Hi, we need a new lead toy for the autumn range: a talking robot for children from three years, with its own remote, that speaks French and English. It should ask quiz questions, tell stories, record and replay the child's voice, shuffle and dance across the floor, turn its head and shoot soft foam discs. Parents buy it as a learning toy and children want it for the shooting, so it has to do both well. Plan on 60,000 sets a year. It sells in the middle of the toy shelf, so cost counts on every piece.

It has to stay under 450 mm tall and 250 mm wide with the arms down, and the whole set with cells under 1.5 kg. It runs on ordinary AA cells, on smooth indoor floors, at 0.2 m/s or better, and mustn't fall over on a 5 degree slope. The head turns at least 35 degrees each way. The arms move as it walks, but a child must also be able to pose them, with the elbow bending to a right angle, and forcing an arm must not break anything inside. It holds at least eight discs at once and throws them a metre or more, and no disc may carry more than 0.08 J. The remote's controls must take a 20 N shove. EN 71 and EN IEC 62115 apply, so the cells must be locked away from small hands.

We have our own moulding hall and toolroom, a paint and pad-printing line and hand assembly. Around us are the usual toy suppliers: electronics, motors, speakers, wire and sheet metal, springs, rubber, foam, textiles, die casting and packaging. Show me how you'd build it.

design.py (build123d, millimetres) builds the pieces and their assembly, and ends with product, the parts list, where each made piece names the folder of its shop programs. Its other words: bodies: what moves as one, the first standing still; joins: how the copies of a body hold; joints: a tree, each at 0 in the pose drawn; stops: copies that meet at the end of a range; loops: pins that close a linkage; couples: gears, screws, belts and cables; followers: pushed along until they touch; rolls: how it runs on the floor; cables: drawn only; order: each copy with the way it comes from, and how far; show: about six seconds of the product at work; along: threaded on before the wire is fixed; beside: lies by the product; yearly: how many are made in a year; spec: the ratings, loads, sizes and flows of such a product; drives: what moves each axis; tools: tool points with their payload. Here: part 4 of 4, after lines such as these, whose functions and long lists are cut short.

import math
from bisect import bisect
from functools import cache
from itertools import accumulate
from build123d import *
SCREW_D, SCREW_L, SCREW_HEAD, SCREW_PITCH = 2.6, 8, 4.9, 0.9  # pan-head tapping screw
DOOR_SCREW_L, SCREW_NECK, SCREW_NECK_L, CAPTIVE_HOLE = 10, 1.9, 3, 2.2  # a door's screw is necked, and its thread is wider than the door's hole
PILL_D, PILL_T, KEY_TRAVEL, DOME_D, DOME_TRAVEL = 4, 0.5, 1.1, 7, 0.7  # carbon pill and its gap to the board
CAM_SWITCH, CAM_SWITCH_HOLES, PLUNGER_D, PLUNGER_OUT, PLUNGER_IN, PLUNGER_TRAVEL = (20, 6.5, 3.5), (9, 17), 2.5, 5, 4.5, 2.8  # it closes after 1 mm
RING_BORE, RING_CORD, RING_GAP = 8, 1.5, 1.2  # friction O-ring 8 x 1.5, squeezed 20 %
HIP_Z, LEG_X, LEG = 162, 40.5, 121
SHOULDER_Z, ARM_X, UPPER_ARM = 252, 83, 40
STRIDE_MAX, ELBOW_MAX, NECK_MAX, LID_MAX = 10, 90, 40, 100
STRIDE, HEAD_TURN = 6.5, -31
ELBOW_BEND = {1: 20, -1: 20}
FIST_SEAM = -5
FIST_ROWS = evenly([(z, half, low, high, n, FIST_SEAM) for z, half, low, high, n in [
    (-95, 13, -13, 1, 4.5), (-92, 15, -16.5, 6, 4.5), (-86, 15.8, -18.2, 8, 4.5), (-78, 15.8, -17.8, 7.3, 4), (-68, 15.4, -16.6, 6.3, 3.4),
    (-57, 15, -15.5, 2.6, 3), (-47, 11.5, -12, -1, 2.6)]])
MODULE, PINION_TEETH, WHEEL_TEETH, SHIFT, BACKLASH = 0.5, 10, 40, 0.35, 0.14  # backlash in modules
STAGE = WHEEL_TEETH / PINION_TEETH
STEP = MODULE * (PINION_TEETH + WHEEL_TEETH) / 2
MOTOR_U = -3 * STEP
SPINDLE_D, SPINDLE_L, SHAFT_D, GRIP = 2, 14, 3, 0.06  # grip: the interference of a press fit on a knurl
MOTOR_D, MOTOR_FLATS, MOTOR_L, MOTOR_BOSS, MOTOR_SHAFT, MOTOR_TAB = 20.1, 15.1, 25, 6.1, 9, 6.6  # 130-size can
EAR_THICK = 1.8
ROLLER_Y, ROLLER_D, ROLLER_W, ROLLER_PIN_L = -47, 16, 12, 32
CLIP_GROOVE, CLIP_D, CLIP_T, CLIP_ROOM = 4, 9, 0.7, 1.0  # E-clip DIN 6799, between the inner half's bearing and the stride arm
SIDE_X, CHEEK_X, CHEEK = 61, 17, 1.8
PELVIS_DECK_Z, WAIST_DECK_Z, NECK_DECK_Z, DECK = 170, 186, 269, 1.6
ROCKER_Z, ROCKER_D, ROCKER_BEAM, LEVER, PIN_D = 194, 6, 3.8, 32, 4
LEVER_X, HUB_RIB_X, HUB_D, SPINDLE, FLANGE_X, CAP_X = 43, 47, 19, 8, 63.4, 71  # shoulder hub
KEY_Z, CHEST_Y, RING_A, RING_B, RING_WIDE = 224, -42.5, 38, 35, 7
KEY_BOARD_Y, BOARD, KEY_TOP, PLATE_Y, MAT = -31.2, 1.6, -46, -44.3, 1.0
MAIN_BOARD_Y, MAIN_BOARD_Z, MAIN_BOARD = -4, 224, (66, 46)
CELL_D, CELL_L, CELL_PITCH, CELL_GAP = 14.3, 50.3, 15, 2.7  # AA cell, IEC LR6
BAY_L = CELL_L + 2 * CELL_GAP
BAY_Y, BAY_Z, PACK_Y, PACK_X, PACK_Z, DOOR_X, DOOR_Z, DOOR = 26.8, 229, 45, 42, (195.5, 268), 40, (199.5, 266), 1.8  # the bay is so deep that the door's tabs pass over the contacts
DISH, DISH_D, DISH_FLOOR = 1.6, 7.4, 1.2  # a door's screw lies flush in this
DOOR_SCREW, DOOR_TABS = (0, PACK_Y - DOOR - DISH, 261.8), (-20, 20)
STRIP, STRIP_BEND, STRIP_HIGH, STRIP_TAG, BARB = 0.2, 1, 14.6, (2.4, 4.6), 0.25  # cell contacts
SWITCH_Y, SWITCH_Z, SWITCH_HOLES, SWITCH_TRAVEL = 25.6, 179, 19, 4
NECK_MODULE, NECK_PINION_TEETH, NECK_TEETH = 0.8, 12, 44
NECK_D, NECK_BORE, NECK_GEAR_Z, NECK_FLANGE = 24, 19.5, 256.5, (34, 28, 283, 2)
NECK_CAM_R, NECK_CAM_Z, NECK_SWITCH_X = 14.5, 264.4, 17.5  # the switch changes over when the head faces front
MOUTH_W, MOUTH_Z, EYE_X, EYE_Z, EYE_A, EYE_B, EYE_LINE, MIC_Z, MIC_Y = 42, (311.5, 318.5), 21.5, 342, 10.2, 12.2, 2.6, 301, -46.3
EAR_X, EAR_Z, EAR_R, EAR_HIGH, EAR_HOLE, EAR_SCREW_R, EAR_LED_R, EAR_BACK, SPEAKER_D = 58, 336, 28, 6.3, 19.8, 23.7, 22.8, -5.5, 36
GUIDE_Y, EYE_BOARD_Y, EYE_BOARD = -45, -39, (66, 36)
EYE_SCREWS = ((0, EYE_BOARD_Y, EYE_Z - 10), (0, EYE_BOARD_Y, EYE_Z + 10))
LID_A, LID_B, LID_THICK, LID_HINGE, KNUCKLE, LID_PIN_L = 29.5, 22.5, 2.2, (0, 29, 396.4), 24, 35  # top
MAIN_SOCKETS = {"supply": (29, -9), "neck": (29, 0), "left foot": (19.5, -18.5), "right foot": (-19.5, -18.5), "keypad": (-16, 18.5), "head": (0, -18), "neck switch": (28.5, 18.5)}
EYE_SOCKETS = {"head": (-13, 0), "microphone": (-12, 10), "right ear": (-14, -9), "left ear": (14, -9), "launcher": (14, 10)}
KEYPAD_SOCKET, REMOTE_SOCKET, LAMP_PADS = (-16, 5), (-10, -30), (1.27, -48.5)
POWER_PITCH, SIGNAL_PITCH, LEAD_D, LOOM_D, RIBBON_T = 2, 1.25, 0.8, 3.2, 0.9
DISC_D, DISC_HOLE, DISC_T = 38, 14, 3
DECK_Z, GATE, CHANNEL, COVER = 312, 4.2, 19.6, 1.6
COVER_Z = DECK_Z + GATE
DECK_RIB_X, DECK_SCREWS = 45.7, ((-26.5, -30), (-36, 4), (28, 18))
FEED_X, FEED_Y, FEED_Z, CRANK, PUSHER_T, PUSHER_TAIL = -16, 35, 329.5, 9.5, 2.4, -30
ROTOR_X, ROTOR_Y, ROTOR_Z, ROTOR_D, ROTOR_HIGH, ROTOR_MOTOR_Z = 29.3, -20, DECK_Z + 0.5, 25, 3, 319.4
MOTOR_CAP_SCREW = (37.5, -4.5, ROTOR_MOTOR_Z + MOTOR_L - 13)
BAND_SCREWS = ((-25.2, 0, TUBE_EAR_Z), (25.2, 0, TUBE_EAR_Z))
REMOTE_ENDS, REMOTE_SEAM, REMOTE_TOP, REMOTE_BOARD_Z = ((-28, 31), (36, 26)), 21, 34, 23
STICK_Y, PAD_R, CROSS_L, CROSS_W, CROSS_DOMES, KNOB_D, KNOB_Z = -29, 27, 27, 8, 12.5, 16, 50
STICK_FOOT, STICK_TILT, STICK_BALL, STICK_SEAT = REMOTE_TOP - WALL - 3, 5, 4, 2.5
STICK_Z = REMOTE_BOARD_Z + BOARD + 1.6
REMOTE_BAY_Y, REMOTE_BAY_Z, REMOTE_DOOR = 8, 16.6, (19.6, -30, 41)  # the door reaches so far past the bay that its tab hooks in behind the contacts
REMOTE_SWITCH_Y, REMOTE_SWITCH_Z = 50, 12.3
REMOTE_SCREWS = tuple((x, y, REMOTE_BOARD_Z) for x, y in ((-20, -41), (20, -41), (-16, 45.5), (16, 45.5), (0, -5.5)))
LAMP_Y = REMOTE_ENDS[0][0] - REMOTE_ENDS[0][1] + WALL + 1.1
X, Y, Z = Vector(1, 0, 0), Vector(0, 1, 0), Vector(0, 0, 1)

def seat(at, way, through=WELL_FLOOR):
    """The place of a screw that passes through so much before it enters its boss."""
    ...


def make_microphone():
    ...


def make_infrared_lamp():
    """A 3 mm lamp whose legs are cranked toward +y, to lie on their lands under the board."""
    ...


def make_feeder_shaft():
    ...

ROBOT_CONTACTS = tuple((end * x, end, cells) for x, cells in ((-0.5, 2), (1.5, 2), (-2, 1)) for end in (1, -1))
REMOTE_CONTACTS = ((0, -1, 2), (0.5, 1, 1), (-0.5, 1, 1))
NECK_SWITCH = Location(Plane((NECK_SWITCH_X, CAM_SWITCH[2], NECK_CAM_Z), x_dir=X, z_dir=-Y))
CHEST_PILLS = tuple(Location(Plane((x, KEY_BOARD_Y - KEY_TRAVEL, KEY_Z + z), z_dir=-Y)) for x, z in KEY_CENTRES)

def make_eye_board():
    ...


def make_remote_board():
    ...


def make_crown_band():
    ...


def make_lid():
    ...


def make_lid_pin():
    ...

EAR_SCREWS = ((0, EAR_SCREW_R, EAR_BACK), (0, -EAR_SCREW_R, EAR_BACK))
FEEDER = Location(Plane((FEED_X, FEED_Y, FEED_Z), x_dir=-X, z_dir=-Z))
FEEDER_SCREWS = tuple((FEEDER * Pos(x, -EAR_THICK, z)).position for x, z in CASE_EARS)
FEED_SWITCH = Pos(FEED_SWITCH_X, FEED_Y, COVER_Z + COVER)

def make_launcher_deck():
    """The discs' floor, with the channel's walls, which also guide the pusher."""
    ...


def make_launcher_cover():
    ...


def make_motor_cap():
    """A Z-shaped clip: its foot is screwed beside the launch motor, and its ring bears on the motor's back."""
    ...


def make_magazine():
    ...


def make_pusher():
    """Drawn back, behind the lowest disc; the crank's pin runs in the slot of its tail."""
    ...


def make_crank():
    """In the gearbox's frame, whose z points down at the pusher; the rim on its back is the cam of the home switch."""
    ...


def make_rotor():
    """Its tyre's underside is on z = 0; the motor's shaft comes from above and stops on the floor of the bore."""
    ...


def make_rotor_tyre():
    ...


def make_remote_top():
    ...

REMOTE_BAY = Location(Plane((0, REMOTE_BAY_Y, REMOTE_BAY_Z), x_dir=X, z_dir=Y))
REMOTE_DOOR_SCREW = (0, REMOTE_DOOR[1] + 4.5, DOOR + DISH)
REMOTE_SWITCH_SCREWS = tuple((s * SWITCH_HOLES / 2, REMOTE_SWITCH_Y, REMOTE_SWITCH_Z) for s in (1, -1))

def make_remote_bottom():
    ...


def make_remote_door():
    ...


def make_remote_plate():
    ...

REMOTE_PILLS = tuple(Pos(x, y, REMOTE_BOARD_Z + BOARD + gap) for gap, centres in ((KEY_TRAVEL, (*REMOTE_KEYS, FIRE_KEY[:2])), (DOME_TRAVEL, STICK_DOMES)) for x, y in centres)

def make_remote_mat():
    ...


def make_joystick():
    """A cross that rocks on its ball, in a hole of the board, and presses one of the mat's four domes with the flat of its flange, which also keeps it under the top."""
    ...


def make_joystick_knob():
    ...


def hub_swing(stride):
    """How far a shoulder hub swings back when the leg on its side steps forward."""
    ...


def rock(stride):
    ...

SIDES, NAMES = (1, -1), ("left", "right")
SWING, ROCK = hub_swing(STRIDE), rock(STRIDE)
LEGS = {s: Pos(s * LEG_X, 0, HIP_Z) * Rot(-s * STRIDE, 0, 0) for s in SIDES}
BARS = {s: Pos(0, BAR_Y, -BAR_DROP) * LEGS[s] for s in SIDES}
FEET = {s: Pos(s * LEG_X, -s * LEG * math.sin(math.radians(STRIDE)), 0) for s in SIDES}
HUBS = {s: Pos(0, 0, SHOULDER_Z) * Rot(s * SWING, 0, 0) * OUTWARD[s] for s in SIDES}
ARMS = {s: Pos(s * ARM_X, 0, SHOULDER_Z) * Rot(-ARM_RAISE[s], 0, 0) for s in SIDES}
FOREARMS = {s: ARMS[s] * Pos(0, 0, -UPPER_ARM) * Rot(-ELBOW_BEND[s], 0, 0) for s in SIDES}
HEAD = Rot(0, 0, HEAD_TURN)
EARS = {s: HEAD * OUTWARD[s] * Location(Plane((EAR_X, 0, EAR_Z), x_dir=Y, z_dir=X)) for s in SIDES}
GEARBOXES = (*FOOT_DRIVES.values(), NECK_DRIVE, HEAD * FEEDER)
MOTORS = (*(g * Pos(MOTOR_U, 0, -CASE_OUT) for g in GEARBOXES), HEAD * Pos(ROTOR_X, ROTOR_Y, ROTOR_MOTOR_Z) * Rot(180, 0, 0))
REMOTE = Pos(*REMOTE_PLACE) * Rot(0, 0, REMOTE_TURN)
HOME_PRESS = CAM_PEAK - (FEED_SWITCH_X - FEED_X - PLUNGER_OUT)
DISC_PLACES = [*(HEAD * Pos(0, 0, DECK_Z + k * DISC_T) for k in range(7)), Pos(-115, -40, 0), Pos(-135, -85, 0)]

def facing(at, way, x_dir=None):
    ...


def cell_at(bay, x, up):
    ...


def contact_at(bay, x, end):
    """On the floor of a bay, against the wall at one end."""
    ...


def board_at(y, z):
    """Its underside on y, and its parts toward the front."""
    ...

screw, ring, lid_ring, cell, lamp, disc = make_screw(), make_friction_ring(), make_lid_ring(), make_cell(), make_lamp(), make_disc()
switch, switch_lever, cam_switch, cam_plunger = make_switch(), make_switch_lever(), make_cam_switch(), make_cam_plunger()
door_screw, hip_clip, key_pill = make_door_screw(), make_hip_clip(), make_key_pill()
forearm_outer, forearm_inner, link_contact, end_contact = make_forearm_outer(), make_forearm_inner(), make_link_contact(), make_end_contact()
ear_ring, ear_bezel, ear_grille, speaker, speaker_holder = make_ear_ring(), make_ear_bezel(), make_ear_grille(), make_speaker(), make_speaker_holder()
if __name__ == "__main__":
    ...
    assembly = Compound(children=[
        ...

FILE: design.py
        HEAD * board_at(EYE_BOARD_Y + BOARD, EYE_Z) * make_eye_board(),  # Eye board-1
        *[HEAD * seat(p, -Y, BOARD) * screw for p in EYE_SCREWS],  # Eye screw
        HEAD * facing((0, MIC_Y + 2.7, MIC_Z), -Y, X) * make_microphone(),  # Microphone-1
        *[e * ear_ring for e in EARS.values()],  # Ear ring
        *[e * ear_bezel for e in EARS.values()],  # Ear bezel
        *[e * ear_grille for e in EARS.values()],  # Ear grille
        *[e * speaker for e in EARS.values()],  # Speaker
        *[e * speaker_holder for e in EARS.values()],  # Speaker holder
        *[e * seat(p, Z, 1.6) * screw for e in EARS.values() for p in EAR_SCREWS],  # Ear screw
        *[EARS[s] * Pos(-s * EAR_LED_R, 0, EAR_BACK - 2.6) * Rot(0, 0, 90) * lamp for s in SIDES],  # Red lamp
        *[EARS[s] * Pos(s * EAR_LED_R, 0, EAR_BACK - 2.6) * Rot(0, 0, 90) * lamp for s in SIDES],  # Blue lamp
        HEAD * make_crown_band(),  # Crown band-1
        *[HEAD * seat(p, -Z) * screw for p in BAND_SCREWS],  # Band screw
        HEAD * make_lid(),  # Lid-1
        HEAD * facing(Vector(LID_HINGE) - X * (LID_PIN_L / 2), X) * make_lid_pin(),  # Lid pin-1
        *[HEAD * facing(Vector(LID_HINGE) + X * (s * (KNUCKLE + RING_GAP) / 2), X) * lid_ring for s in SIDES],  # Lid ring
        HEAD * make_launcher_deck(),  # Launcher deck-1
        HEAD * make_launcher_cover(),  # Launcher cover-1
        *[HEAD * seat((x, y, COVER_Z), -Z, COVER) * screw for x, y in DECK_SCREWS],  # Launcher screw
        HEAD * make_magazine(),  # Magazine-1
        HEAD * make_motor_cap(),  # Motor cap-1
        HEAD * seat(MOTOR_CAP_SCREW, -Z) * screw,  # Motor cap screw-1
        HEAD * Pos(ROTOR_X, ROTOR_Y, ROTOR_Z) * make_rotor(),  # Rotor-1
        HEAD * Pos(ROTOR_X, ROTOR_Y, ROTOR_Z) * make_rotor_tyre(),  # Rotor tyre-1
        HEAD * FEEDER * make_feeder_shaft(),  # Feeder shaft-1
        HEAD * FEEDER * make_crank(),  # Crank-1
        *[HEAD * seat(p, -Y, EAR_THICK) * screw for p in FEEDER_SCREWS],  # Feeder screw
        HEAD * Pos(0, 0, DECK_Z + 0.1) * make_pusher(),  # Pusher-1
        *[place * disc for place in DISC_PLACES[::2]],  # Red disc
        *[place * disc for place in DISC_PLACES[1::2]],  # Yellow disc
        REMOTE * make_remote_top(),  # Remote top-1
        REMOTE * make_remote_bottom(),  # Remote bottom-1
        REMOTE * make_remote_plate(),  # Remote plate-1
        REMOTE * make_remote_mat(),  # Remote mat-1
        *[REMOTE * place * key_pill for place in REMOTE_PILLS],  # Key pill
        REMOTE * Pos(0, 0, REMOTE_BOARD_Z) * make_remote_board(),  # Remote board-1
        *[REMOTE * seat(p, Z) * screw for p in REMOTE_SCREWS],  # Remote screw
        REMOTE * make_joystick(),  # Joystick-1
        REMOTE * Pos(0, STICK_Y, KNOB_Z) * make_joystick_knob(),  # Joystick knob-1
        REMOTE * facing((0, LAMP_Y, REMOTE_SEAM), -Y, X) * make_infrared_lamp(),  # Infrared lamp-1
        REMOTE * facing((0, REMOTE_SWITCH_Y, REMOTE_SWITCH_Z), -Z, X) * switch,  # Power switch-2
        REMOTE * facing((SWITCH_TRAVEL / 2, REMOTE_SWITCH_Y, REMOTE_SWITCH_Z), -Z, X) * switch_lever,  # Switch lever-2
        *[REMOTE * seat(p, -Z, 0.6) * screw for p in REMOTE_SWITCH_SCREWS],  # Switch screw
        contact_at(REMOTE * REMOTE_BAY, 0, -1) * link_contact,  # Link contact-5
        *[contact_at(REMOTE * REMOTE_BAY, x, end) * end_contact for x, end, cells in REMOTE_CONTACTS if cells == 1],  # End contact
        *[cell_at(REMOTE * REMOTE_BAY, s * CELL_PITCH / 2, s) * cell for s in SIDES],  # Cell
        REMOTE * make_remote_door(),  # Remote door-1
        REMOTE * seat(REMOTE_DOOR_SCREW, Z, DISH_FLOOR) * door_screw,  # Remote door screw-1
    ])


# ---- The product
WHITE, TEAL, BLUE, BLACK, NATURAL = "#f1f1f4 plastic", "#0089b5 plastic", "#3d94d1 plastic", "#1c1c1e plastic", "#eeeadf plastic"
POM = "acetal (POM)"


def made(material, finish, *names):
    return {name: {"folder": name.lower().replace(" ", "_"), "material": material, "finish": finish} for name in names}


def bought(what, *names, **more):
    return {name: {"bought": what, **more} for name in names}


def copies(name, count=1, lot=0):
    """So many copies of a piece; lot counts the sets of that size."""
    return [f"{name}-{lot * count + k + 1}" for k in range(count)]


def one(*names, lot=0):
    return [f"{name}-{lot + 1}" for name in names]


def spot(place, *point):
    return [round(v, 4) for v in (place * Pos(*point)).position]


def heading(place, way):
    return [round(v, 6) for v in (place * Pos(way)).position - place.position]


def put(names, way=None, travel=30, place=Pos()):
    step = {"put": [names] if isinstance(names, str) else names}
    return {**step, "from": heading(place, way), "travel": travel} if way else step


def hooked(door, place, along, out):
    """A door goes in tab first, and is then swung shut."""
    return {"put": [door], "turn": {"at": spot(place, 0, 0, 0), "axis": heading(place, along.cross(out)), "angle": 6}, "path": [heading(place, along * 1.8 + out * 0.2), heading(place, out * 15)]}


def screwed(screw, place):
    """A captive screw cuts its way through the door's hole, and then runs free in it by its neck."""
    return {**put(screw, Z, 15, place), "lead": SCREW_PITCH, "at": spot(place, 0, 0, 0)}


def rolled_in(gears, place, x):
    """A gear comes down beside the pinion before it, and is rolled into mesh and into its seat."""
    return {"put": [gears], "turn": {"at": spot(place, x - MODULE * WHEEL_TEETH / 2, 0, 0), "axis": heading(place, Z), "angle": 20}, "path": [heading(place, X * 1.2 + Y * 0.4), heading(place, Y * 30)]}


def group(name, *steps):
    return {"group": name, "steps": list(steps)}


def hinge(name, on, place, at, way, limits=None, moves=None, **more):
    return {"name": name, "type": "hinge", "on": on, "moves": moves or name, "at": spot(place, *at), "axis": heading(place, way), **({"range": [round(v, 2) for v in limits]} if limits else {}), **more}


def stops(joint, low, high):
    return [{"joint": joint["name"], "at": at, "between": pair} for at, pair in zip(joint["range"], (low, high))]


SCREW_SETS = ("Torso screw", "Keypad screw", "Main board screw", "Switch screw", "Cam switch screw", "Case screw", "Shoe screw", "Leg screw", "Knee screw", "Hub screw",
              "Upper arm screw", "Forearm screw", "Fist screw", "Neck drive screw", "Head screw", "Eye screw", "Ear screw", "Band screw", "Launcher screw",
              "Motor cap screw", "Feeder screw", "Remote screw")
CELL_GRAMS = 23
MOTOR_NAME, SWITCH_NAME = "small brushed DC motor 130, 6 V, 12500 rpm", "slide switch SPDT, panel mount, 12 V 3 A"
CAM_SWITCH_NAME = "detector micro switch SPST-NO, pin plunger, 0.3 N, 12 V 0.1 A"
pieces = {
    **made("ABS", WHITE, "Torso back", "Torso front", "Battery door", "Leg outer", "Leg inner", "Forearm outer", "Forearm inner", "Face shell", "Crown band", "Lid", "Ear bezel",
           "Speaker holder", "Leg bar", "Gear case", "Gear cover", "Remote top", "Remote bottom", "Remote door", "Joystick", "Joystick knob",
           *(f"{side} {part} {half}" for side in ("Left", "Right") for part in ("shoe", "upper arm") for half in ("outer", "inner"))),
    **made("ABS", TEAL, "Hair front", "Hair back", "Knee ring", "Shoulder cap", "Ear grille", *(f"{side} fist {half}" for side in ("Left", "Right") for half in ("back", "palm"))),
    **made("ABS", "#d9dae2 plastic", "Keypad plate"),
    **made("ABS", BLUE, "Remote plate"),
    **made("ABS", BLACK, "Launcher deck", "Launcher cover", "Magazine", "Motor cap"),
    **made("PC", "frosted clear", "Light ring", "Ear ring"),
    **made("PC", "#fffff4 plastic", "Eye guide"),
    **made(POM, NATURAL, "Double gear", "Wheel", "Roller", "Stride arm", "Hub cap", "Neck pinion", "Clutch hub", "Pusher", "Rotor"),
    **made("PA6", NATURAL, "Motor pinion", "Output gear", "Rocker", "Shoulder hub", "Neck", "Crank"),
    **made("TPE", "black rubber", "Tyre", "Rotor tyre"),
    **made("silicone", "#1f6f9f rubber", "Key mat"),
    **made("silicone", "black rubber", "Remote mat"),
    **made("cold-heading steel C10C", "zinc steel", "Axle", "Neck shaft", "Feeder shaft", "Lid pin", "Hip pin"),
    **made("steel C45", "zinc steel", "Bar pin"),
    **{name: {**piece, "flexible": True} for name, piece in made("spring steel", "nickel", "Link contact", "End contact").items()},
    **made("FR4", "white", "Keypad board"),
    **made("FR4", "green", "Main board", "Eye board", "Remote board"),
    "Red disc": {"folder": "disc", "material": "foam", "finish": "#b5122f foam"},
    "Yellow disc": {"folder": "disc", "material": "foam", "finish": "#eed91f foam"},
    **bought(f"TAPPING {SCREW_D}x{SCREW_L}", *SCREW_SETS),
    **bought(f"captive pan-head tapping screw {SCREW_D} x {DOOR_SCREW_L}, necked", "Door screw", "Remote door screw", finish="zinc steel", material="steel", grams=0.45,
             threads=[{"male": True, "d": SCREW_D, "pitch": -SCREW_PITCH, "from": [0, 0, -SCREW_NECK_L], "to": [0, 0, -DOOR_SCREW_L]}]),
    **bought(f"DIN6799 {CLIP_GROOVE}", "Hip clip"),
    **bought(f"conductive contact pill {PILL_D} x {PILL_T}, carbon-filled silicone, under 100 ohm", "Key pill", finish="black rubber", material="silicone", grams=0.008),
    **bought(f"ISO2338 {SPINDLE_D}x{SPINDLE_L}", "Spindle"),
    **bought(f"ISO2338 {SHAFT_D}x{ROLLER_PIN_L}", "Roller pin"),
    **bought(f"ORING {RING_BORE}x{RING_CORD}", "Shoulder ring", "Elbow ring", "Clutch ring"),
    **bought(f"ORING {SPINDLE_D}x{RING_CORD}", "Lid ring"),
    **bought("CELL AA", "Cell", grams=CELL_GRAMS),
    **bought("LED 3", "Red lamp", finish="red"),
    **bought("LED 3", "Blue lamp", finish="blue"),
    **bought("infrared LED 3 mm, 940 nm, 100 mA, legs formed", "Infrared lamp", finish="clear", material="plastic", grams=0.15),
    **bought(MOTOR_NAME, "Motor", finish="zinc steel", material="steel", grams=16.6),
    **bought(MOTOR_NAME, "Motor shaft", finish="steel", material="steel", grams=0.3),
    **bought("mylar-cone loudspeaker, 36 mm, 8 ohm, 0.5 W", "Speaker", finish="black", material="steel", grams=9),
    **bought("electret microphone, 6 mm, -42 dB", "Microphone", finish="aluminium", material="aluminium", grams=0.25),
    **bought(SWITCH_NAME, "Power switch", finish="zinc steel", material="steel", grams=2),
    **bought(SWITCH_NAME, "Switch lever", finish="black plastic", material="plastic", grams=0.2),
    **bought(CAM_SWITCH_NAME, "Cam switch", finish="black plastic", material="plastic", grams=0.6),
    **bought(CAM_SWITCH_NAME, "Cam plunger", finish="white plastic", material="plastic", grams=0.05),
}
bodies, joins, joints, ends, loops, couples, drives = {"torso": one("Torso back")}, [], [], [], [], [], []

# The 130 motor gives 0.7 mNm at its best and 3.6 mNm at the stall; each stage passes 90 %.
MOTOR_RATED, MOTOR_STALL, MOTOR_SPEED, EFFICIENCY = 0.0007, 0.0036, 60000, 0.9
NECK_RATIO = NECK_TEETH / NECK_PINION_TEETH


def drive(joint, lot, ratio, stages):
    gain = ratio * EFFICIENCY ** stages
    return {"joint": joint, "by": one("Motor", "Motor shaft", lot=lot), "rated": round(MOTOR_RATED * gain, 4), "peak": round(MOTOR_STALL * gain, 4), "speed": round(MOTOR_SPEED / ratio)}


def gearbox(lot, name, on, output, shaft):
    """Lists one gearbox's bodies, joints and meshes, and gives the steps that build it."""
    place, first, second = GEARBOXES[lot], *copies("Double gear", 2, lot)
    case, cover, can, rotor, pinion, wheel = one("Gear case", "Gear cover", "Motor", "Motor shaft", "Motor pinion", "Output gear", lot=lot)
    spindles, screws = copies("Spindle", 2, lot), copies("Case screw", 2, lot)
    train = ((f"{name} motor", [pinion, rotor]), (f"{name} first gear", [first]), (f"{name} second gear", [second]), (output, [wheel, shaft]))
    bodies[on] += [case, cover, can, *spindles, *screws]
    bodies.update(train)
    joins.extend([[pinion, rotor, "press"], [wheel, shaft, "press"]])
    joints.extend(hinge(body, on, place, (MOTOR_U + k * STEP, 0, 0), Z) for k, (body, _) in enumerate(train))
    couples.extend({"follows": a, "drive": b, "ratio": -STAGE, "between": [p[0], q[0]]} for (a, p), (b, q) in zip(train, train[1:]))
    return [group(f"{name} motor", put([can, rotor]), put(pinion, Z, 10, place)),
            *(group(f"{name} gear {k}", put(spindles[k]), put(gear, Z, 16, place)) for k, gear in enumerate((first, second))),
            group(f"{name} output", put(shaft), put(wheel, Z, 30, place)),
            put(case), put(f"@{name} motor", Y, 30, place), *(rolled_in(f"@{name} {part}", place, (k - 2) * STEP) for k, part in enumerate(("gear 0", "gear 1", "output"))),
            put(cover, Y, 20, place), put(screws, Y, 20, place)]


def leg(lot):
    """Lists one leg with its foot, and gives the steps that build it."""
    s, side = SIDES[lot], NAMES[lot]
    out, shoes = X * s, one(f"{side.title()} shoe outer", f"{side.title()} shoe inner")
    outer, inner, arm, bar, ring, axle, roller_pin = one("Leg outer", "Leg inner", "Stride arm", "Leg bar", "Knee ring", "Axle", "Roller pin", lot=lot)
    wheels, tyres, rollers, knee_screws = (copies(name, 2, lot) for name in ("Wheel", "Tyre", "Roller", "Knee screw"))
    leg_screws, shoe_screws = copies("Leg screw", 3, lot), copies("Shoe screw", 3, lot)
    bodies.update({f"{side} leg": [outer, inner, arm, ring, *leg_screws, *knee_screws], f"{side} foot": shoes + shoe_screws, f"{side} bar": [bar], f"{side} rollers": [roller_pin, *rollers]})
    stride = (-STRIDE_MAX - s * STRIDE, STRIDE_MAX - s * STRIDE)
    # No motor or friction holds a hip: the driven feet move the legs, and the rocker keeps the torso upright between them
    hip = hinge(f"{side} hip", "torso", LEGS[s], (0, 0, 0), -X, stride, f"{side} leg", holds_by="load")
    joints.extend([hip, hinge(f"{side} ankle", f"{side} leg", LEGS[s], (0, 0, -LEG), X, stride, f"{side} foot"), hinge(f"{side} bar", "torso", BARS[s], (0, 0, 0), -X, stride),
                   hinge(f"{side} rollers", f"{side} foot", FEET[s], (0, ROLLER_Y, ROLLER_D / 2), X)])
    ends.extend(stops(hip, [inner, "Bar pin-1"], [inner, "Bar pin-1"]))
    loops.append({"between": [f"{side} bar", f"{side} foot"], "at": spot(BARS[s], 0, 0, -LEG), "axis": [1, 0, 0]})
    drift = s * (ROCKER_Z - HIP_Z) / LEG_X  # the rocker's ball draws inward as it climbs the slot
    loops.append({"type": "slot", "between": [f"{side} leg", "rocker"], "at": spot(Rot(0, 0, ROCK), s * (LEG_X + 0.1), 0, ROCKER_Z), "axis": heading(LEGS[s], (X + Z * drift).normalized()),
                  "along": heading(LEGS[s], (Z - X * drift).normalized())})
    box_steps = gearbox(lot, f"{side} foot", f"{side} foot", f"{side} wheels", axle)
    bodies[f"{side} wheels"] += wheels + tyres
    joins.extend([*([part, axle, "press"] for part in wheels), *([tyre, part, "press"] for tyre, part in zip(tyres, wheels)), *([part, roller_pin, "press"] for part in rollers)])
    drives.append(drive(f"{side} wheels", lot, STAGE ** 3, 3))
    return [group(f"{side} drive", *box_steps, *(put(part, out * way, 20) for part, way in zip(wheels + tyres, (-1, 1, -1, 1)))),
            group(f"{side} rollers", put(roller_pin), put(rollers[0], X, 20), put(rollers[1], -X, 20)),
            put(shoes[0]), put(f"@{side} drive", -out, 45), put(f"@{side} rollers", -out, 40), put(bar, -out, 20), put(shoes[1], -out, 45), put(shoe_screws, -out, 50),
            put(outer, out, 45), put(arm, -out, 20), put(inner, -out, 45), put(leg_screws, -out, 45), put(ring, Z, 140, LEGS[s]), put(knee_screws, -out, 25)]

def arm(lot):
    """Lists one arm with its hub, and gives the steps that build it."""
    s, side = SIDES[lot], NAMES[lot]
    out = X * s
    upper_outer, upper_inner, fist_back, palm = one(*(f"{side.title()} {part}" for part in ("upper arm outer", "upper arm inner", "fist back", "fist palm")))
    hub, cap, hub_screw, ring, trim, outer, inner, elbow_ring, fist_screw = one("Shoulder hub", "Hub cap", "Hub screw", "Shoulder ring", "Shoulder cap", "Forearm outer",
                                                                                "Forearm inner", "Elbow ring", "Fist screw", lot=lot)
    upper_screws, lower_screws = copies("Upper arm screw", 2, lot), copies("Forearm screw", 3, lot)
    bodies.update({f"{side} hub": [hub, cap, hub_screw, ring], f"{side} upper arm": [upper_outer, upper_inner, trim, *upper_screws],
                   f"{side} forearm": [outer, inner, elbow_ring, fist_back, palm, fist_screw, *lower_screws]})
    joins.append([trim, upper_inner, "glue"])
    swing = hub_swing(STRIDE_MAX)
    # An arm turns all round on its hub, so that a child's hand can put no more than the ring's friction on the stride's linkage.
    shoulder = hinge(f"{side} shoulder", f"{side} hub", ARMS[s], (CAP_X * s - ARM_X * s, 0, 0), -X, moves=f"{side} upper arm", holds_by=[ring, upper_inner])
    elbow = hinge(f"{side} elbow", f"{side} upper arm", FOREARMS[s], (0, 0, 0), -X, (-ELBOW_BEND[s], ELBOW_MAX - ELBOW_BEND[s]), f"{side} forearm", holds_by=[elbow_ring, upper_outer])
    joints.extend([hinge(f"{side} swing", "torso", HUBS[s], (SIDE_X, 0, 0), -out, (s * SWING - swing, s * SWING + swing), f"{side} hub"), shoulder, elbow])
    ends.extend(stops(elbow, [outer, upper_outer], [outer, upper_outer]))
    loops.append({"type": "slot", "between": [f"{side} leg", f"{side} hub"], "at": spot(HUBS[s], LEG_X, 0, -LEVER), "axis": [1, 0, 0], "along": heading(LEGS[s], Z)})
    return [group(f"{side} fist", put(fist_back), put(palm, -out, 20), put(fist_screw, -out, 25)),
            put(upper_inner), put(trim, -out, 20), put(hub, -out, 20), put(ring, out, 25), put(cap, out, 25), put(hub_screw, out, 30), put(upper_outer, out, 30), put(upper_screws, -out, 25),
            group(f"{side} forearm", put(outer), put(elbow_ring, -out, 30)), group(f"{side} wrist", put(inner), put(f"@{side} fist", -Z, 65, FOREARMS[s])),
            put(f"@{side} forearm", out, 40), put(f"@{side} wrist", -out, 18), put(lower_screws, -out, 26)]


def ear(lot):
    place = EARS[SIDES[lot]]
    ring, bezel, grille, speaker, holder, red, blue = one("Ear ring", "Ear bezel", "Ear grille", "Speaker", "Speaker holder", "Red lamp", "Blue lamp", lot=lot)
    screws = copies("Ear screw", 2, lot)
    bodies["head"] += [ring, bezel, grille, speaker, holder, red, blue, *screws]
    joins.extend([lamp, holder, "glue"] for lamp in (red, blue))
    return [put(ring), *(put(part, -Z, 20, place) for part in (bezel, grille, speaker, holder, screws, [red, blue]))]


MAGAZINE = [f"{('Red', 'Yellow')[k % 2]} disc-{k // 2 + 1}" for k in range(len(DISC_PLACES))]
LOADED, SHOT = MAGAZINE[:-2], MAGAZINE[-2:]
bodies.update({
    "rocker": one("Rocker"), "lid": one("Lid"), "pusher": one("Pusher"), "rotor": ["Rotor-1", "Rotor tyre-1", "Motor shaft-5"], "switch": one("Switch lever"),
    "head": [*one("Neck", "Face shell", "Hair front", "Hair back", "Eye guide", "Eye board", "Microphone", "Crown band", "Lid pin", "Launcher deck", "Launcher cover", "Magazine",
                  "Motor cap", "Motor cap screw"), "Motor-5", "Cam switch-2", *copies("Head screw", 4), *copies("Eye screw", 2), *copies("Band screw", 2), *copies("Launcher screw", 3),
             *copies("Feeder screw", 2), *copies("Lid ring", 2)],
    "neck switch": one("Cam plunger"), "home switch": one("Cam plunger", lot=1),
    "disc": LOADED[:1], "stack": LOADED[1:], "joystick": one("Joystick", "Joystick knob"), "remote switch": one("Switch lever", lot=1)})
lid = hinge("lid", "head", HEAD, LID_HINGE, -X, (0, LID_MAX), holds_by=one("Lid ring", "Lid"))
neck = hinge("neck", "torso", Pos(), (0, 0, NECK_DECK_Z), Z, (-NECK_MAX - HEAD_TURN, NECK_MAX - HEAD_TURN), "head")
# The keys sink on their silicone webs and have no joints of their own
joints += [neck, lid, hinge("rocker", "torso", Pos(), (0, 0, WAIST_DECK_Z), Z, (-rock(STRIDE_MAX) - ROCK, rock(STRIDE_MAX) - ROCK)),
           hinge("rotor", "head", HEAD, (ROTOR_X, ROTOR_Y, ROTOR_MOTOR_Z), Z),
           {"name": "pusher", "type": "slide", "on": "head", "moves": "pusher", "at": spot(HEAD, 0, FEED_Y, DECK_Z + 1), "axis": heading(HEAD, -Y), "range": [0, 2 * CRANK]},
           {"name": "disc", "type": "slide", "on": "head", "moves": "disc", "at": spot(HEAD, 0, 0, DECK_Z + 1), "axis": heading(HEAD, -Y), "range": [0, 110], "comes_out": True},
           {"name": "stack", "type": "slide", "on": "head", "moves": "stack", "at": [0, 0, DECK_Z + 3 * DISC_T], "axis": [0, 0, 1], "range": [-DISC_T, 90], "comes_out": True,
            "after": {"lid": LID_MAX, "disc": 110}},
           {"name": "joystick", "type": "ball", "on": "torso", "moves": "joystick", "at": spot(REMOTE, 0, STICK_Y, STICK_Z), "axis": [0, 0, 1],
            "range": {"tilt": [-STICK_TILT, STICK_TILT], "lean": [-STICK_TILT, STICK_TILT], "turn": [-3, 3]}, "holds_by": one("Joystick", "Remote mat")},
           {"name": "neck switch", "type": "slide", "on": "torso", "moves": "neck switch", "at": spot(NECK_SWITCH, 0, 0, CAM_SWITCH[2] / 2), "axis": [1, 0, 0], "range": [0, PLUNGER_TRAVEL]},
           {"name": "home switch", "type": "slide", "on": "head", "moves": "home switch", "at": spot(HEAD * FEED_SWITCH, 0, 0, CAM_SWITCH[2] / 2), "axis": heading(HEAD, X),
            "range": [-HOME_PRESS, round(PLUNGER_TRAVEL - HOME_PRESS, 2)]},
           {"name": "switch", "type": "slide", "on": "torso", "moves": "switch", "at": [0, SWITCH_Y, SWITCH_Z], "axis": [1, 0, 0], "range": [-SWITCH_TRAVEL, 0]},
           {"name": "remote switch", "type": "slide", "on": "torso", "moves": "remote switch", "at": spot(REMOTE, 0, REMOTE_SWITCH_Y, REMOTE_SWITCH_Z), "axis": heading(REMOTE, X),
            "range": [-SWITCH_TRAVEL, 0]}]
ends += stops(lid, one("Lid", "Crown band"), one("Lid", "Crown band")) + stops(neck, one("Neck", "Torso front"), one("Neck", "Torso front"))
loops.append({"type": "slot", "between": ["pusher", "feeder"], "at": spot(HEAD, FEED_X, FEED_Y + CRANK, DECK_Z + 1), "axis": [0, 0, 1], "along": heading(HEAD, X)})
couples.append({"follows": "neck pinion", "drive": "neck", "ratio": -NECK_RATIO, "between": one("Neck pinion", "Neck")})
drives += [drive("neck", 2, STAGE ** 3 * NECK_RATIO, 4), drive("feeder", 3, STAGE ** 3, 3), drive("rotor", 4, 1, 0)]
joins += [["Clutch ring-1", "Clutch hub-1", "press"], ["Neck pinion-1", "Clutch ring-1", "press"]]  # a friction clutch, which slips at the neck's stops
PILLS = copies("Key pill", len(CHEST_PILLS) + len(REMOTE_PILLS))
MATS = {"Key mat-1": PILLS[:len(CHEST_PILLS)], "Remote mat-1": PILLS[len(CHEST_PILLS):]}
joins += [[mat, pill, "overmould"] for mat, pills in MATS.items() for pill in pills]
joins += [["Clutch hub-1", "Neck shaft-1", "press"], ["Crank-1", "Feeder shaft-1", "press"],
          ["Rotor-1", "Motor shaft-5", "press"], ["Rotor tyre-1", "Rotor-1", "overmould"], ["Lid pin-1", "Crown band-1", "press"], ["Microphone-1", "Face shell-1", "glue"],
          ["Remote plate-1", "Remote top-1", "glue"], ["Joystick knob-1", "Joystick-1", "glue"], ["Infrared lamp-1", "Remote board-1", "solder"],
          *([a, b, "rests"] for a, b in zip(LOADED[2:], LOADED[1:])), *([strip, "Torso back-1", "press"] for strip in copies("Link contact", 4) + copies("End contact", 2)),
          *([strip, "Remote bottom-1", "press"] for strip in ("Link contact-5", "End contact-3", "End contact-4"))]


def arm_in(lot):
    """An arm's lever pin is hooked into the stride arm's slot and slid up it; the hub is then swung back into the torso's seats."""
    s = SIDES[lot]
    return {"put": [f"@{NAMES[lot]} arm"], "turn": {"at": spot(HUBS[s], LEG_X, 0, -LEVER), "axis": [1, 0, 0], "angle": 50},
            "path": [heading(LEGS[s], Z * -8), [s * 4.1, 0, 0], [0, -120, 0]]}


HEAD_IN = {"put": ["@head"], "turn": {"at": [-21, 0, NECK_GEAR_Z], "axis": [0, 0, -1], "angle": 12}, "path": [[0, -120, 0]]}  # the neck's gear rolls into its pinion
order = [
    *(group(f"{side} leg", *leg(lot)) for lot, side in enumerate(NAMES)),
    *(group(f"{side} arm", *arm(lot)) for lot, side in enumerate(NAMES)),
    group("hips", put("@left leg"), put(one("Hip pin", "Bar pin"), -X, 60), put("Hip clip-1", Z, 30, LEGS[1]), put("Rocker-1", -X, 20), put("@right leg", -X, 80),
          put("Hip clip-2", Z, 30, LEGS[-1])),
    group("neck drive", *gearbox(2, "neck", "torso", "neck pinion", "Neck shaft-1"),
          group("clutch", put("Clutch hub-1"), put("Clutch ring-1", -Z, 15), put("Neck pinion-1", -Z, 15)), put("@clutch", Z, 15)),
    group("feeder", *gearbox(3, "feeder", "head", "feeder", "Feeder shaft-1"), put("Crank-1", -Z, 15)),
    group("launcher", put("Launcher cover-1"), put(["Motor-5", "Motor shaft-5"], Z, 40), put("Motor cap-1", Z, 30), put("Motor cap screw-1", Z, 30),
          group("rotor", put("Rotor-1"), put("Rotor tyre-1", Z, 10)), put("@rotor", -Z, 15), group("deck", put("Launcher deck-1"), put("Pusher-1", Z, 10)), put("@deck", -Z, 15),
          put(copies("Launcher screw", 3), Z, 40), put(one("Cam switch", "Cam plunger", lot=1), Z, 10), put("@feeder", Z, 40),
          put(copies("Feeder screw", 2), Y, 25, HEAD), put("Magazine-1", Z, 60)),
    group("face", put("Face shell-1"), *(put(part, Y, 60, HEAD) for part in ("Eye guide-1", "Microphone-1", "Eye board-1", copies("Eye screw", 2)))),
    *(group(f"{side} ear", *ear(lot)) for lot, side in enumerate(NAMES)),
    group("head", put("Hair front-1"), *(put(part, Y, 110, HEAD) for part in ("@face", "@left ear", "@right ear", "Neck-1", "@launcher", "Hair back-1")),
          put(copies("Head screw", 4), Y, 60, HEAD), put("Crown band-1", Z, 40), put(copies("Band screw", 2), Z, 25), *(put(disc, Z, 95) for disc in LOADED),
          put("Lid-1", Z, 15), put(copies("Lid ring", 2), Z, 10), put("Lid pin-1", X, 40, HEAD)),
    *(group(mat, put(pills), put(mat, way, 10)) for (mat, pills), way in zip(MATS.items(), (-Y, Z))),
    group("chest", put("Torso front-1"), *(put(part, Y, 55) for part in (*one("Light ring", "Keypad plate"), "@Key mat-1", "Keypad board-1", copies("Keypad screw", 4)))),
    group("remote", put("Remote top-1"), put("Remote plate-1", Z, 10), put("Joystick-1", -Z, 40), put("Joystick knob-1", Z, 15),
          put("@Remote mat-1", -Z, 25), group("remote board", put("Remote board-1"), put("Infrared lamp-1", -Z, 10)), put("@remote board", -Z, 20),
          group("remote bottom", put("Remote bottom-1"), put(["Link contact-5", "End contact-3", "End contact-4"], -Z, 25),
                put(one("Power switch", "Switch lever", lot=1), Z, 25), put(copies("Switch screw", 2, 1), Z, 20)), put("@remote bottom", -Z, 25),
          put(copies("Remote screw", len(REMOTE_SCREWS)), -Z, 35), put(["Cell-6", "Cell-7"], -Z, 25),
          hooked("Remote door-1", REMOTE * Pos(0, REMOTE_DOOR[2], DOOR), -Y, -Z), screwed("Remote door screw-1", REMOTE * seat(REMOTE_DOOR_SCREW, Z))),
    put("Torso back-1"), put(copies("Link contact", 4) + copies("End contact", 2), Y, 25), put(one("Power switch", "Switch lever"), -Y, 45), put(copies("Switch screw", 2), -Y, 45),
    put(one("Cam switch", "Cam plunger"), -Y, 20), put(copies("Cam switch screw", 2), -Y, 20), put("@neck drive", -Y, 45), put(copies("Neck drive screw", 2), -Y, 45),
    put("Main board-1", -Y, 20), put(copies("Main board screw", 4), -Y, 20), HEAD_IN,
    put("@hips", -Y, 140), arm_in(0), arm_in(1), put("@chest", -Y, 120), put(copies("Torso screw", 5), Y, 50), put(copies("Cell", 5), Y, 25),
    hooked("Battery door-1", Pos(0, PACK_Y - DOOR, DOOR_Z[0]), Z, Y), screwed("Door screw-1", seat(DOOR_SCREW, -Y)),
    put("@remote", Z, 60), put(SHOT, Z, 10),
]
bodies["neck pinion"] += one("Neck pinion", "Clutch hub", "Clutch ring")
bodies["feeder"] += one("Crank")


def on(body, place, *points):
    return [(body, (place * Pos(*p)).position) for p in points]


def lead(finish, *runs, d=LEAD_D):
    """A cable in an even curve through its points."""
    points = [p for run in runs for p in run]
    ways = [(b - a) / (b - a).length ** 2 for (_, a), (_, b) in zip(points, points[1:])]
    return {"d": d, "finish": finish, "through": [[body, [round(v, 2) for v in p], [round(v, 3) for v in (a + b).normalized()]]
                                                  for (body, p), a, b in zip(points, ways[:1] + ways, ways + ways[-1:])]}


def main_plug(name, dx=0.0, dz=0.0):
    x, z = MAIN_SOCKETS[name]
    return on("torso", Pos(x + dx, MAIN_BOARD_Y - BOARD, MAIN_BOARD_Z + z + dz), (0, 0, 0), (0, -4, 0))


def eye_plug(name, pin_place=0.0):
    x, z = EYE_SOCKETS[name]
    return on("head", HEAD * Pos(x + pin_place * SIGNAL_PITCH, EYE_BOARD_Y + BOARD, EYE_Z + z), (0, 0, 0), (0, 1.5, 0))


def torso(*points):
    return on("torso", Pos(), *points)


def head(*points):
    return on("head", HEAD, *points)


def terminal(lot, k, body):
    """The end of one of a motor's tags."""
    return on(body, MOTORS[lot], (k * MOTOR_TAB, 0, -MOTOR_L - 2.8))


RED, DARK, GREY = "red rubber", "black rubber", "grey rubber"
POLES = ((1, RED), (-1, DARK))
(PLUS_X, PLUS_Z), (MINUS_X, MINUS_Z) = ((x * CELL_PITCH, BAY_Z + end * (BAY_L - STRIP) / 2) for x, end, cells in ROBOT_CONTACTS if cells == 1)
TAG_Y, REMOTE_TAG = BAY_Y - STRIP_TAG[1] + 0.2, (CELL_PITCH / 2, REMOTE_BAY_Y + (BAY_L - STRIP) / 2, REMOTE_BAY_Z + STRIP_TAG[1] - 1)
RIBBON_FOLD = ((-12, 12.3), (-13, 5), (-12.5, -12), (-15.3, -16), (-18, -12), (-18, 17), (-20.8, 21), (-23.5, 17), (-23.2, 4), (-26, 0), (KEY_BOARD_Y + BOARD, 0))


def remote(*points):
    return on("torso", REMOTE, *points)


def remote_plug(k):
    """The remote's supply leads lie in a loop under the joystick, so that they are plugged in with the shells 80 mm apart."""
    x, y = REMOTE_SOCKET[0] + k * SIGNAL_PITCH / 2, REMOTE_SOCKET[1]
    return remote((10.5 + k, -33, 12), (8 + k, -44 - k / 2, 8), (0, -49 - k / 2, 7), (-9 - k / 2, -45, 7), (x, -36, 8), (x, y - 0.8, 12), (x, y, 17), (x, y, REMOTE_BOARD_Z))


def launcher_plug(pin_place):
    """The launcher's six leads lie in a loop behind the forehead, so that they are plugged in before it goes into the head."""
    y = -30.5 - 0.9 * pin_place
    x = EYE_SOCKETS["launcher"][0] + pin_place * SIGNAL_PITCH
    return eye_plug("launcher", pin_place) + head((x - 0.5, y - 1, 354), (x - 5, y, 357.5), (-14, y, 358), (-19, y, 362), (-14, y, 366), (17, y, 366))


def switch_tag(body, place, k):
    return on(body, place, (CAM_SWITCH[0] + 2.3, k * 1.5, CAM_SWITCH[2] / 2))


cables = [
    lead(RED, torso((PLUS_X, TAG_Y, PLUS_Z), (-32, 21, 257.2), (-36, 20.5, 256.5), (-40, 22, 251), (-36, 22, 238), (-34.5, 21, 206),
                    (-22, 14, 194), (-10, 10, 190), (-7.5, 9, 185), (-4.5, 9.5, 180), (-0.8, 12, SWITCH_Z), (0, SWITCH_Y - 9.8, SWITCH_Z))),
    lead(RED, torso((4.7, SWITCH_Y - 9.8, SWITCH_Z), (5, 13, SWITCH_Z + 0.3), (7, 9.5, 182.5), (9, 9.5, 189), (17, 11, 196), (32, 7, 201), (37, -3, 208.5), (37.5, -10.5, 211.5), (33, -14, 213.5)),
         main_plug("supply", 0, -1)[::-1]),
    lead(DARK, torso((MINUS_X, TAG_Y, MINUS_Z), (30.5, 18, 201.3), (33.5, 9, 202.5), (37, -2, 211), (37.5, -10.5, 214), (33, -14, 215.5)), main_plug("supply", 0, 1)[::-1]),
    lead(RED, remote(REMOTE_TAG, (6, 39.5, 20.2), (1.5, 44, 20.5), (0, REMOTE_SWITCH_Y - 2.5, 20.5), (0, REMOTE_SWITCH_Y - 0.2, 20.5))),
    lead(RED, remote((4.7, REMOTE_SWITCH_Y - 0.2, 20.5), (5.5, 46.5, 20.5), (10, 40, 19.8), (11.5, 33, 19.2), (11.5, 10, 19.2), (11.5, -18, 19.4), (11.5, -25, 18)), remote_plug(1)),
    lead(DARK, remote((-REMOTE_TAG[0], *REMOTE_TAG[1:]), (-6.5, 32, 19.5), (0, 24, 19.2), (8.5, 17, 19.2), (10.3, 5, 19.2), (10.3, -18, 19.4), (10, -25, 18)), remote_plug(-1)),
    # The keypad's ribbon is folded, and long enough to be plugged in with the chest 90 mm off.
    *(lead(GREY, main_plug("keypad", dx), on("torso", Pos(KEYPAD_SOCKET[0] + dx, 0, KEY_Z + KEYPAD_SOCKET[1]), *((0, y, z) for y, z in RIBBON_FOLD)), d=RIBBON_T)
      for dx in ((core - 5.5) * SIGNAL_PITCH for core in range(12))),
    lead(GREY, main_plug("head")[:1], torso((0, -8, 206.3), (0, -16, 211), (0, -19.5, 220.5), (0, -17, 235), (0, -8, 250), (0, -4.5, 260), (0, -3, 272)),
         head((-2, -2, 286), (-11, -7, 298), (-25, -16, 303.5), (-37.3, -22.8, 307.6), (-42.3, -24.5, 318), (-41, -24.5, 330), (-33, -24.5, 339.5), (-23, -26, 342), (-15.5, -31, 342)), eye_plug("head")[:1], d=LOOM_D),
]
for k, colour in POLES:
    h = k * 0.55  # two leads lie side by side
    for lot, (s, side) in enumerate(zip(SIDES, NAMES)):
        past = [(s * 33.2, -14, 18), (s * 33.2, -5, 17.2)] if k > 0 else [(s * 32.2, -18, 15.5)]
        cables.append(lead(colour, main_plug(f"{side} foot", k * POWER_PITCH / 2), torso((s * 21 + h, -14.5, 203), (s * 25 + h, -15.5, 196), (s * 31 + h, -11, 187)),
                           on(f"{side} leg", LEGS[s] * Pos(h - s * 4, 0, 0), (0, -3.4, 14.5), (0, -6.5, 3), (0, -7.5, -21), (0, -8, -60), (s * 3, -4.5, -102)),
                           on(f"{side} foot", FEET[s], (h, -3.5, 48), (h + s, -7, 40), (h + s * 3, -15, 36), (h + s * 5, -20.6, 29.5), (s * 12, -25.8, 22 + h), (s * 23, -26.5, 17.5 + h), (s * 30.6, -22.5, 16.8 + h), *past),
                           terminal(lot, k, f"{side} foot")))
    under = [(29.5, 10.5, 211.6)] if k < 0 else [(29, 9, 210.3), (22, 12, 209.6), (15.5, 12.2, 210.2)]
    cables.append(lead(colour, main_plug("neck", 0, -k * POWER_PITCH / 2), torso((33, -14, 223.5 - k), (37.5, -10.5, 221.5 - k), (37, -1, 217 - k), (34, 6, 213 - h), *under), terminal(2, k, "torso")))
    cables.append(lead(colour, launcher_plug(k / 2), head((25 + k * 4, -27, 364), (ROTOR_X + k * MOTOR_TAB, -21.5, 357), (ROTOR_X + k * MOTOR_TAB, -20, 351)), terminal(4, k, "head")))
    cables.append(lead(colour, launcher_plug(k / 2 - 2), head((26 + h, -18, 367), (30 + h, 5, 367), (25 + k * 4, 23, 370), (21.5 + k * MOTOR_TAB, 32, 369)), terminal(3, k, "head")))
    cables.append(lead(GREY, launcher_plug(k / 2 + 2), head((28 + h, -24, 369), (30 + h, -10, 361), (28 + h, 2, 348), (24.5 + h, 12, 330), (23 + h, 19.5, 321), (23.5 + h, 27, 319.5), (23.5 + k, 33 + k, 319.5)),
                       switch_tag("head", HEAD * FEED_SWITCH, k)))
    cables.append(lead(GREY, main_plug("neck switch", k * SIGNAL_PITCH / 2), torso((31 + h, -14, 245), (36 + h, -12, 254), (40, -7, NECK_CAM_Z - 2 + k * 1.5), (41.5, -1.5, NECK_CAM_Z + k * 1.5)),
                       switch_tag("torso", NECK_SWITCH, k)))
    cables.append(lead(colour, eye_plug("microphone", k / 2), head((-15.5, -31, 352 + h), (-28, -31, 350 + h), (-38 + h, -30, 338), (-39.5 + h, -29.5, 316), (-34 + h, -31, 305.5), (-18, -35, 301 + h),
                                                                 (k * 1.1 - 3.5, -37.5, MIC_Z + h), (k * 1.1, -40.8, MIC_Z), (k * 1.1, MIC_Y + 2.9, MIC_Z))))
    for s, side in zip(SIDES, NAMES):
        def fan(n):
            return head((s * 21, -31, 333.5 + n + h), (s * 30, -31.8, 334 + 1.6 * n + h), (s * 39, -30.5, 334 + 2 * n + h))

        cables.append(lead(colour, eye_plug(f"{side} ear", s * (2 + k / 2)), fan(-1), head((s * 43.5, -22, 329 + h), (s * 44.5, -8, 326 + h), (s * 48, k * 1.8 - 1, 325.2), (s * 53.8, k * 1.8, 324.8))))
        cables.append(lead(colour, eye_plug(f"{side} ear", s * k / 2), fan(0.4), head((s * 42, -26.5, EAR_Z + k * 1.1), (s * 46.2, -EAR_LED_R, EAR_Z + k * 1.25))))
        cables.append(lead(colour, eye_plug(f"{side} ear", s * (k / 2 - 2)), fan(1.8), head((s * 43, -20, 341 + h), (s * 42.5, 0, 341 + h), (s * 41.5, 15, 338 + h), (s * 42.8, 20.8, EAR_Z + k * 1.25), (s * 46.2, EAR_LED_R, EAR_Z + k * 1.25))))

product = {
    "name": "Talking toy robot with remote",
    "yearly": 60000,
    "pieces": pieces,
    "bodies": bodies,
    "joins": joins,
    "joints": joints,
    "stops": ends,
    "loops": loops,
    "couples": couples,
    "followers": [{"joint": "neck switch", "between": ["Cam plunger-1", "Neck-1"], "toward": -1}, {"joint": "home switch", "between": ["Cam plunger-2", "Crank-1"], "toward": -1}],
    "drives": drives,
    "tools": [{"on": f"{side.title()} fist back-1", "at": spot(FOREARMS[s], s * FIST_SEAM, 0, FIST_ROWS[0][0]), "payload_kg": 0} for s, side in zip(SIDES, NAMES)],  # the fists are closed
    "rolls": {"along": [0, -1, 0], "wheels": [[f"{side} {joint}", copies(name, 2, lot)[0]] for lot, side in enumerate(NAMES) for joint, name in (("wheels", "Tyre"), ("rollers", "Roller"))]},
    # Rails: 7.5 V from five AA cells through the switch, a 2 A resettable fuse (2 A with two motors stalled) and a MOSFET that blocks reversed cells;
    # 3.3 V, 0.4 A and 10 mA from the regulators of main and eye board; 3 V in the remote, from two AA cells through its own switch, a 0.2 A fuse and a diode.
    # Each of the five motors has a 100 nF suppressor and a resettable fuse of its own, which holds 0.35 A and trips within seconds at the stall's 1 A.
    # Left and right foot motors: the two bridges of one DRV8847, a red and a black lead down each leg.
    # Neck motor: a second DRV8847, one pair of leads. The controller pulses all motors to 6 V and times them out; the power switch cuts every drive.
    # Feeder and launch motors: a MOSFET with a flywheel diode on the eye board, one pair each; the 12-core loom brings 7.5 V through the neck.
    # Neck switch: an input of the controller, one grey pair. Feeder's home switch: an input, by a grey pair to the eye board and through the loom.
    # Speakers: the PAM8302A, through the loom. Microphone and infrared receiver: inputs of the controller, through the loom. Ear lamps: transistors on the main board.
    # Keys and ring lamps: the 12-way ribbon. There are no brakes or encoders.
    "cables": cables,
    "order": order,
    "beside": ["Remote bottom-1", *SHOT],
    "show": [
        {"move": {"lid": 90}, "seconds": 0.6},
        {"light": True, "move": {"lid": 0}, "seconds": 0.5},
        {"move": {"left hip": -15, "roll": 30, "neck": 60}, "seconds": 1.2},
        {"move": {"left hip": 2, "roll": 60, "neck": 31, "right shoulder": 50, "right elbow": 50, "left shoulder": -50, "left elbow": 40}, "seconds": 1.2},
        {"move": {"left hip": 0, "roll": 0, "neck": 0, "right shoulder": 0, "right elbow": 0, "left shoulder": 0, "left elbow": 0}, "seconds": 1.3},
        {"move": {"rotor": 1800, "feeder": 180, "disc": 22}, "seconds": 0.6, "steady": True},
        {"move": {"rotor": 3600, "feeder": 360, "disc": 110}, "seconds": 0.5, "steady": True},
        {"move": {"stack": -DISC_T}, "seconds": 0.2},
    ],
    "spec": {"grams": 1107 + 7 * CELL_GRAMS, "size": [None, None, 400], "volts": 7.5},
}
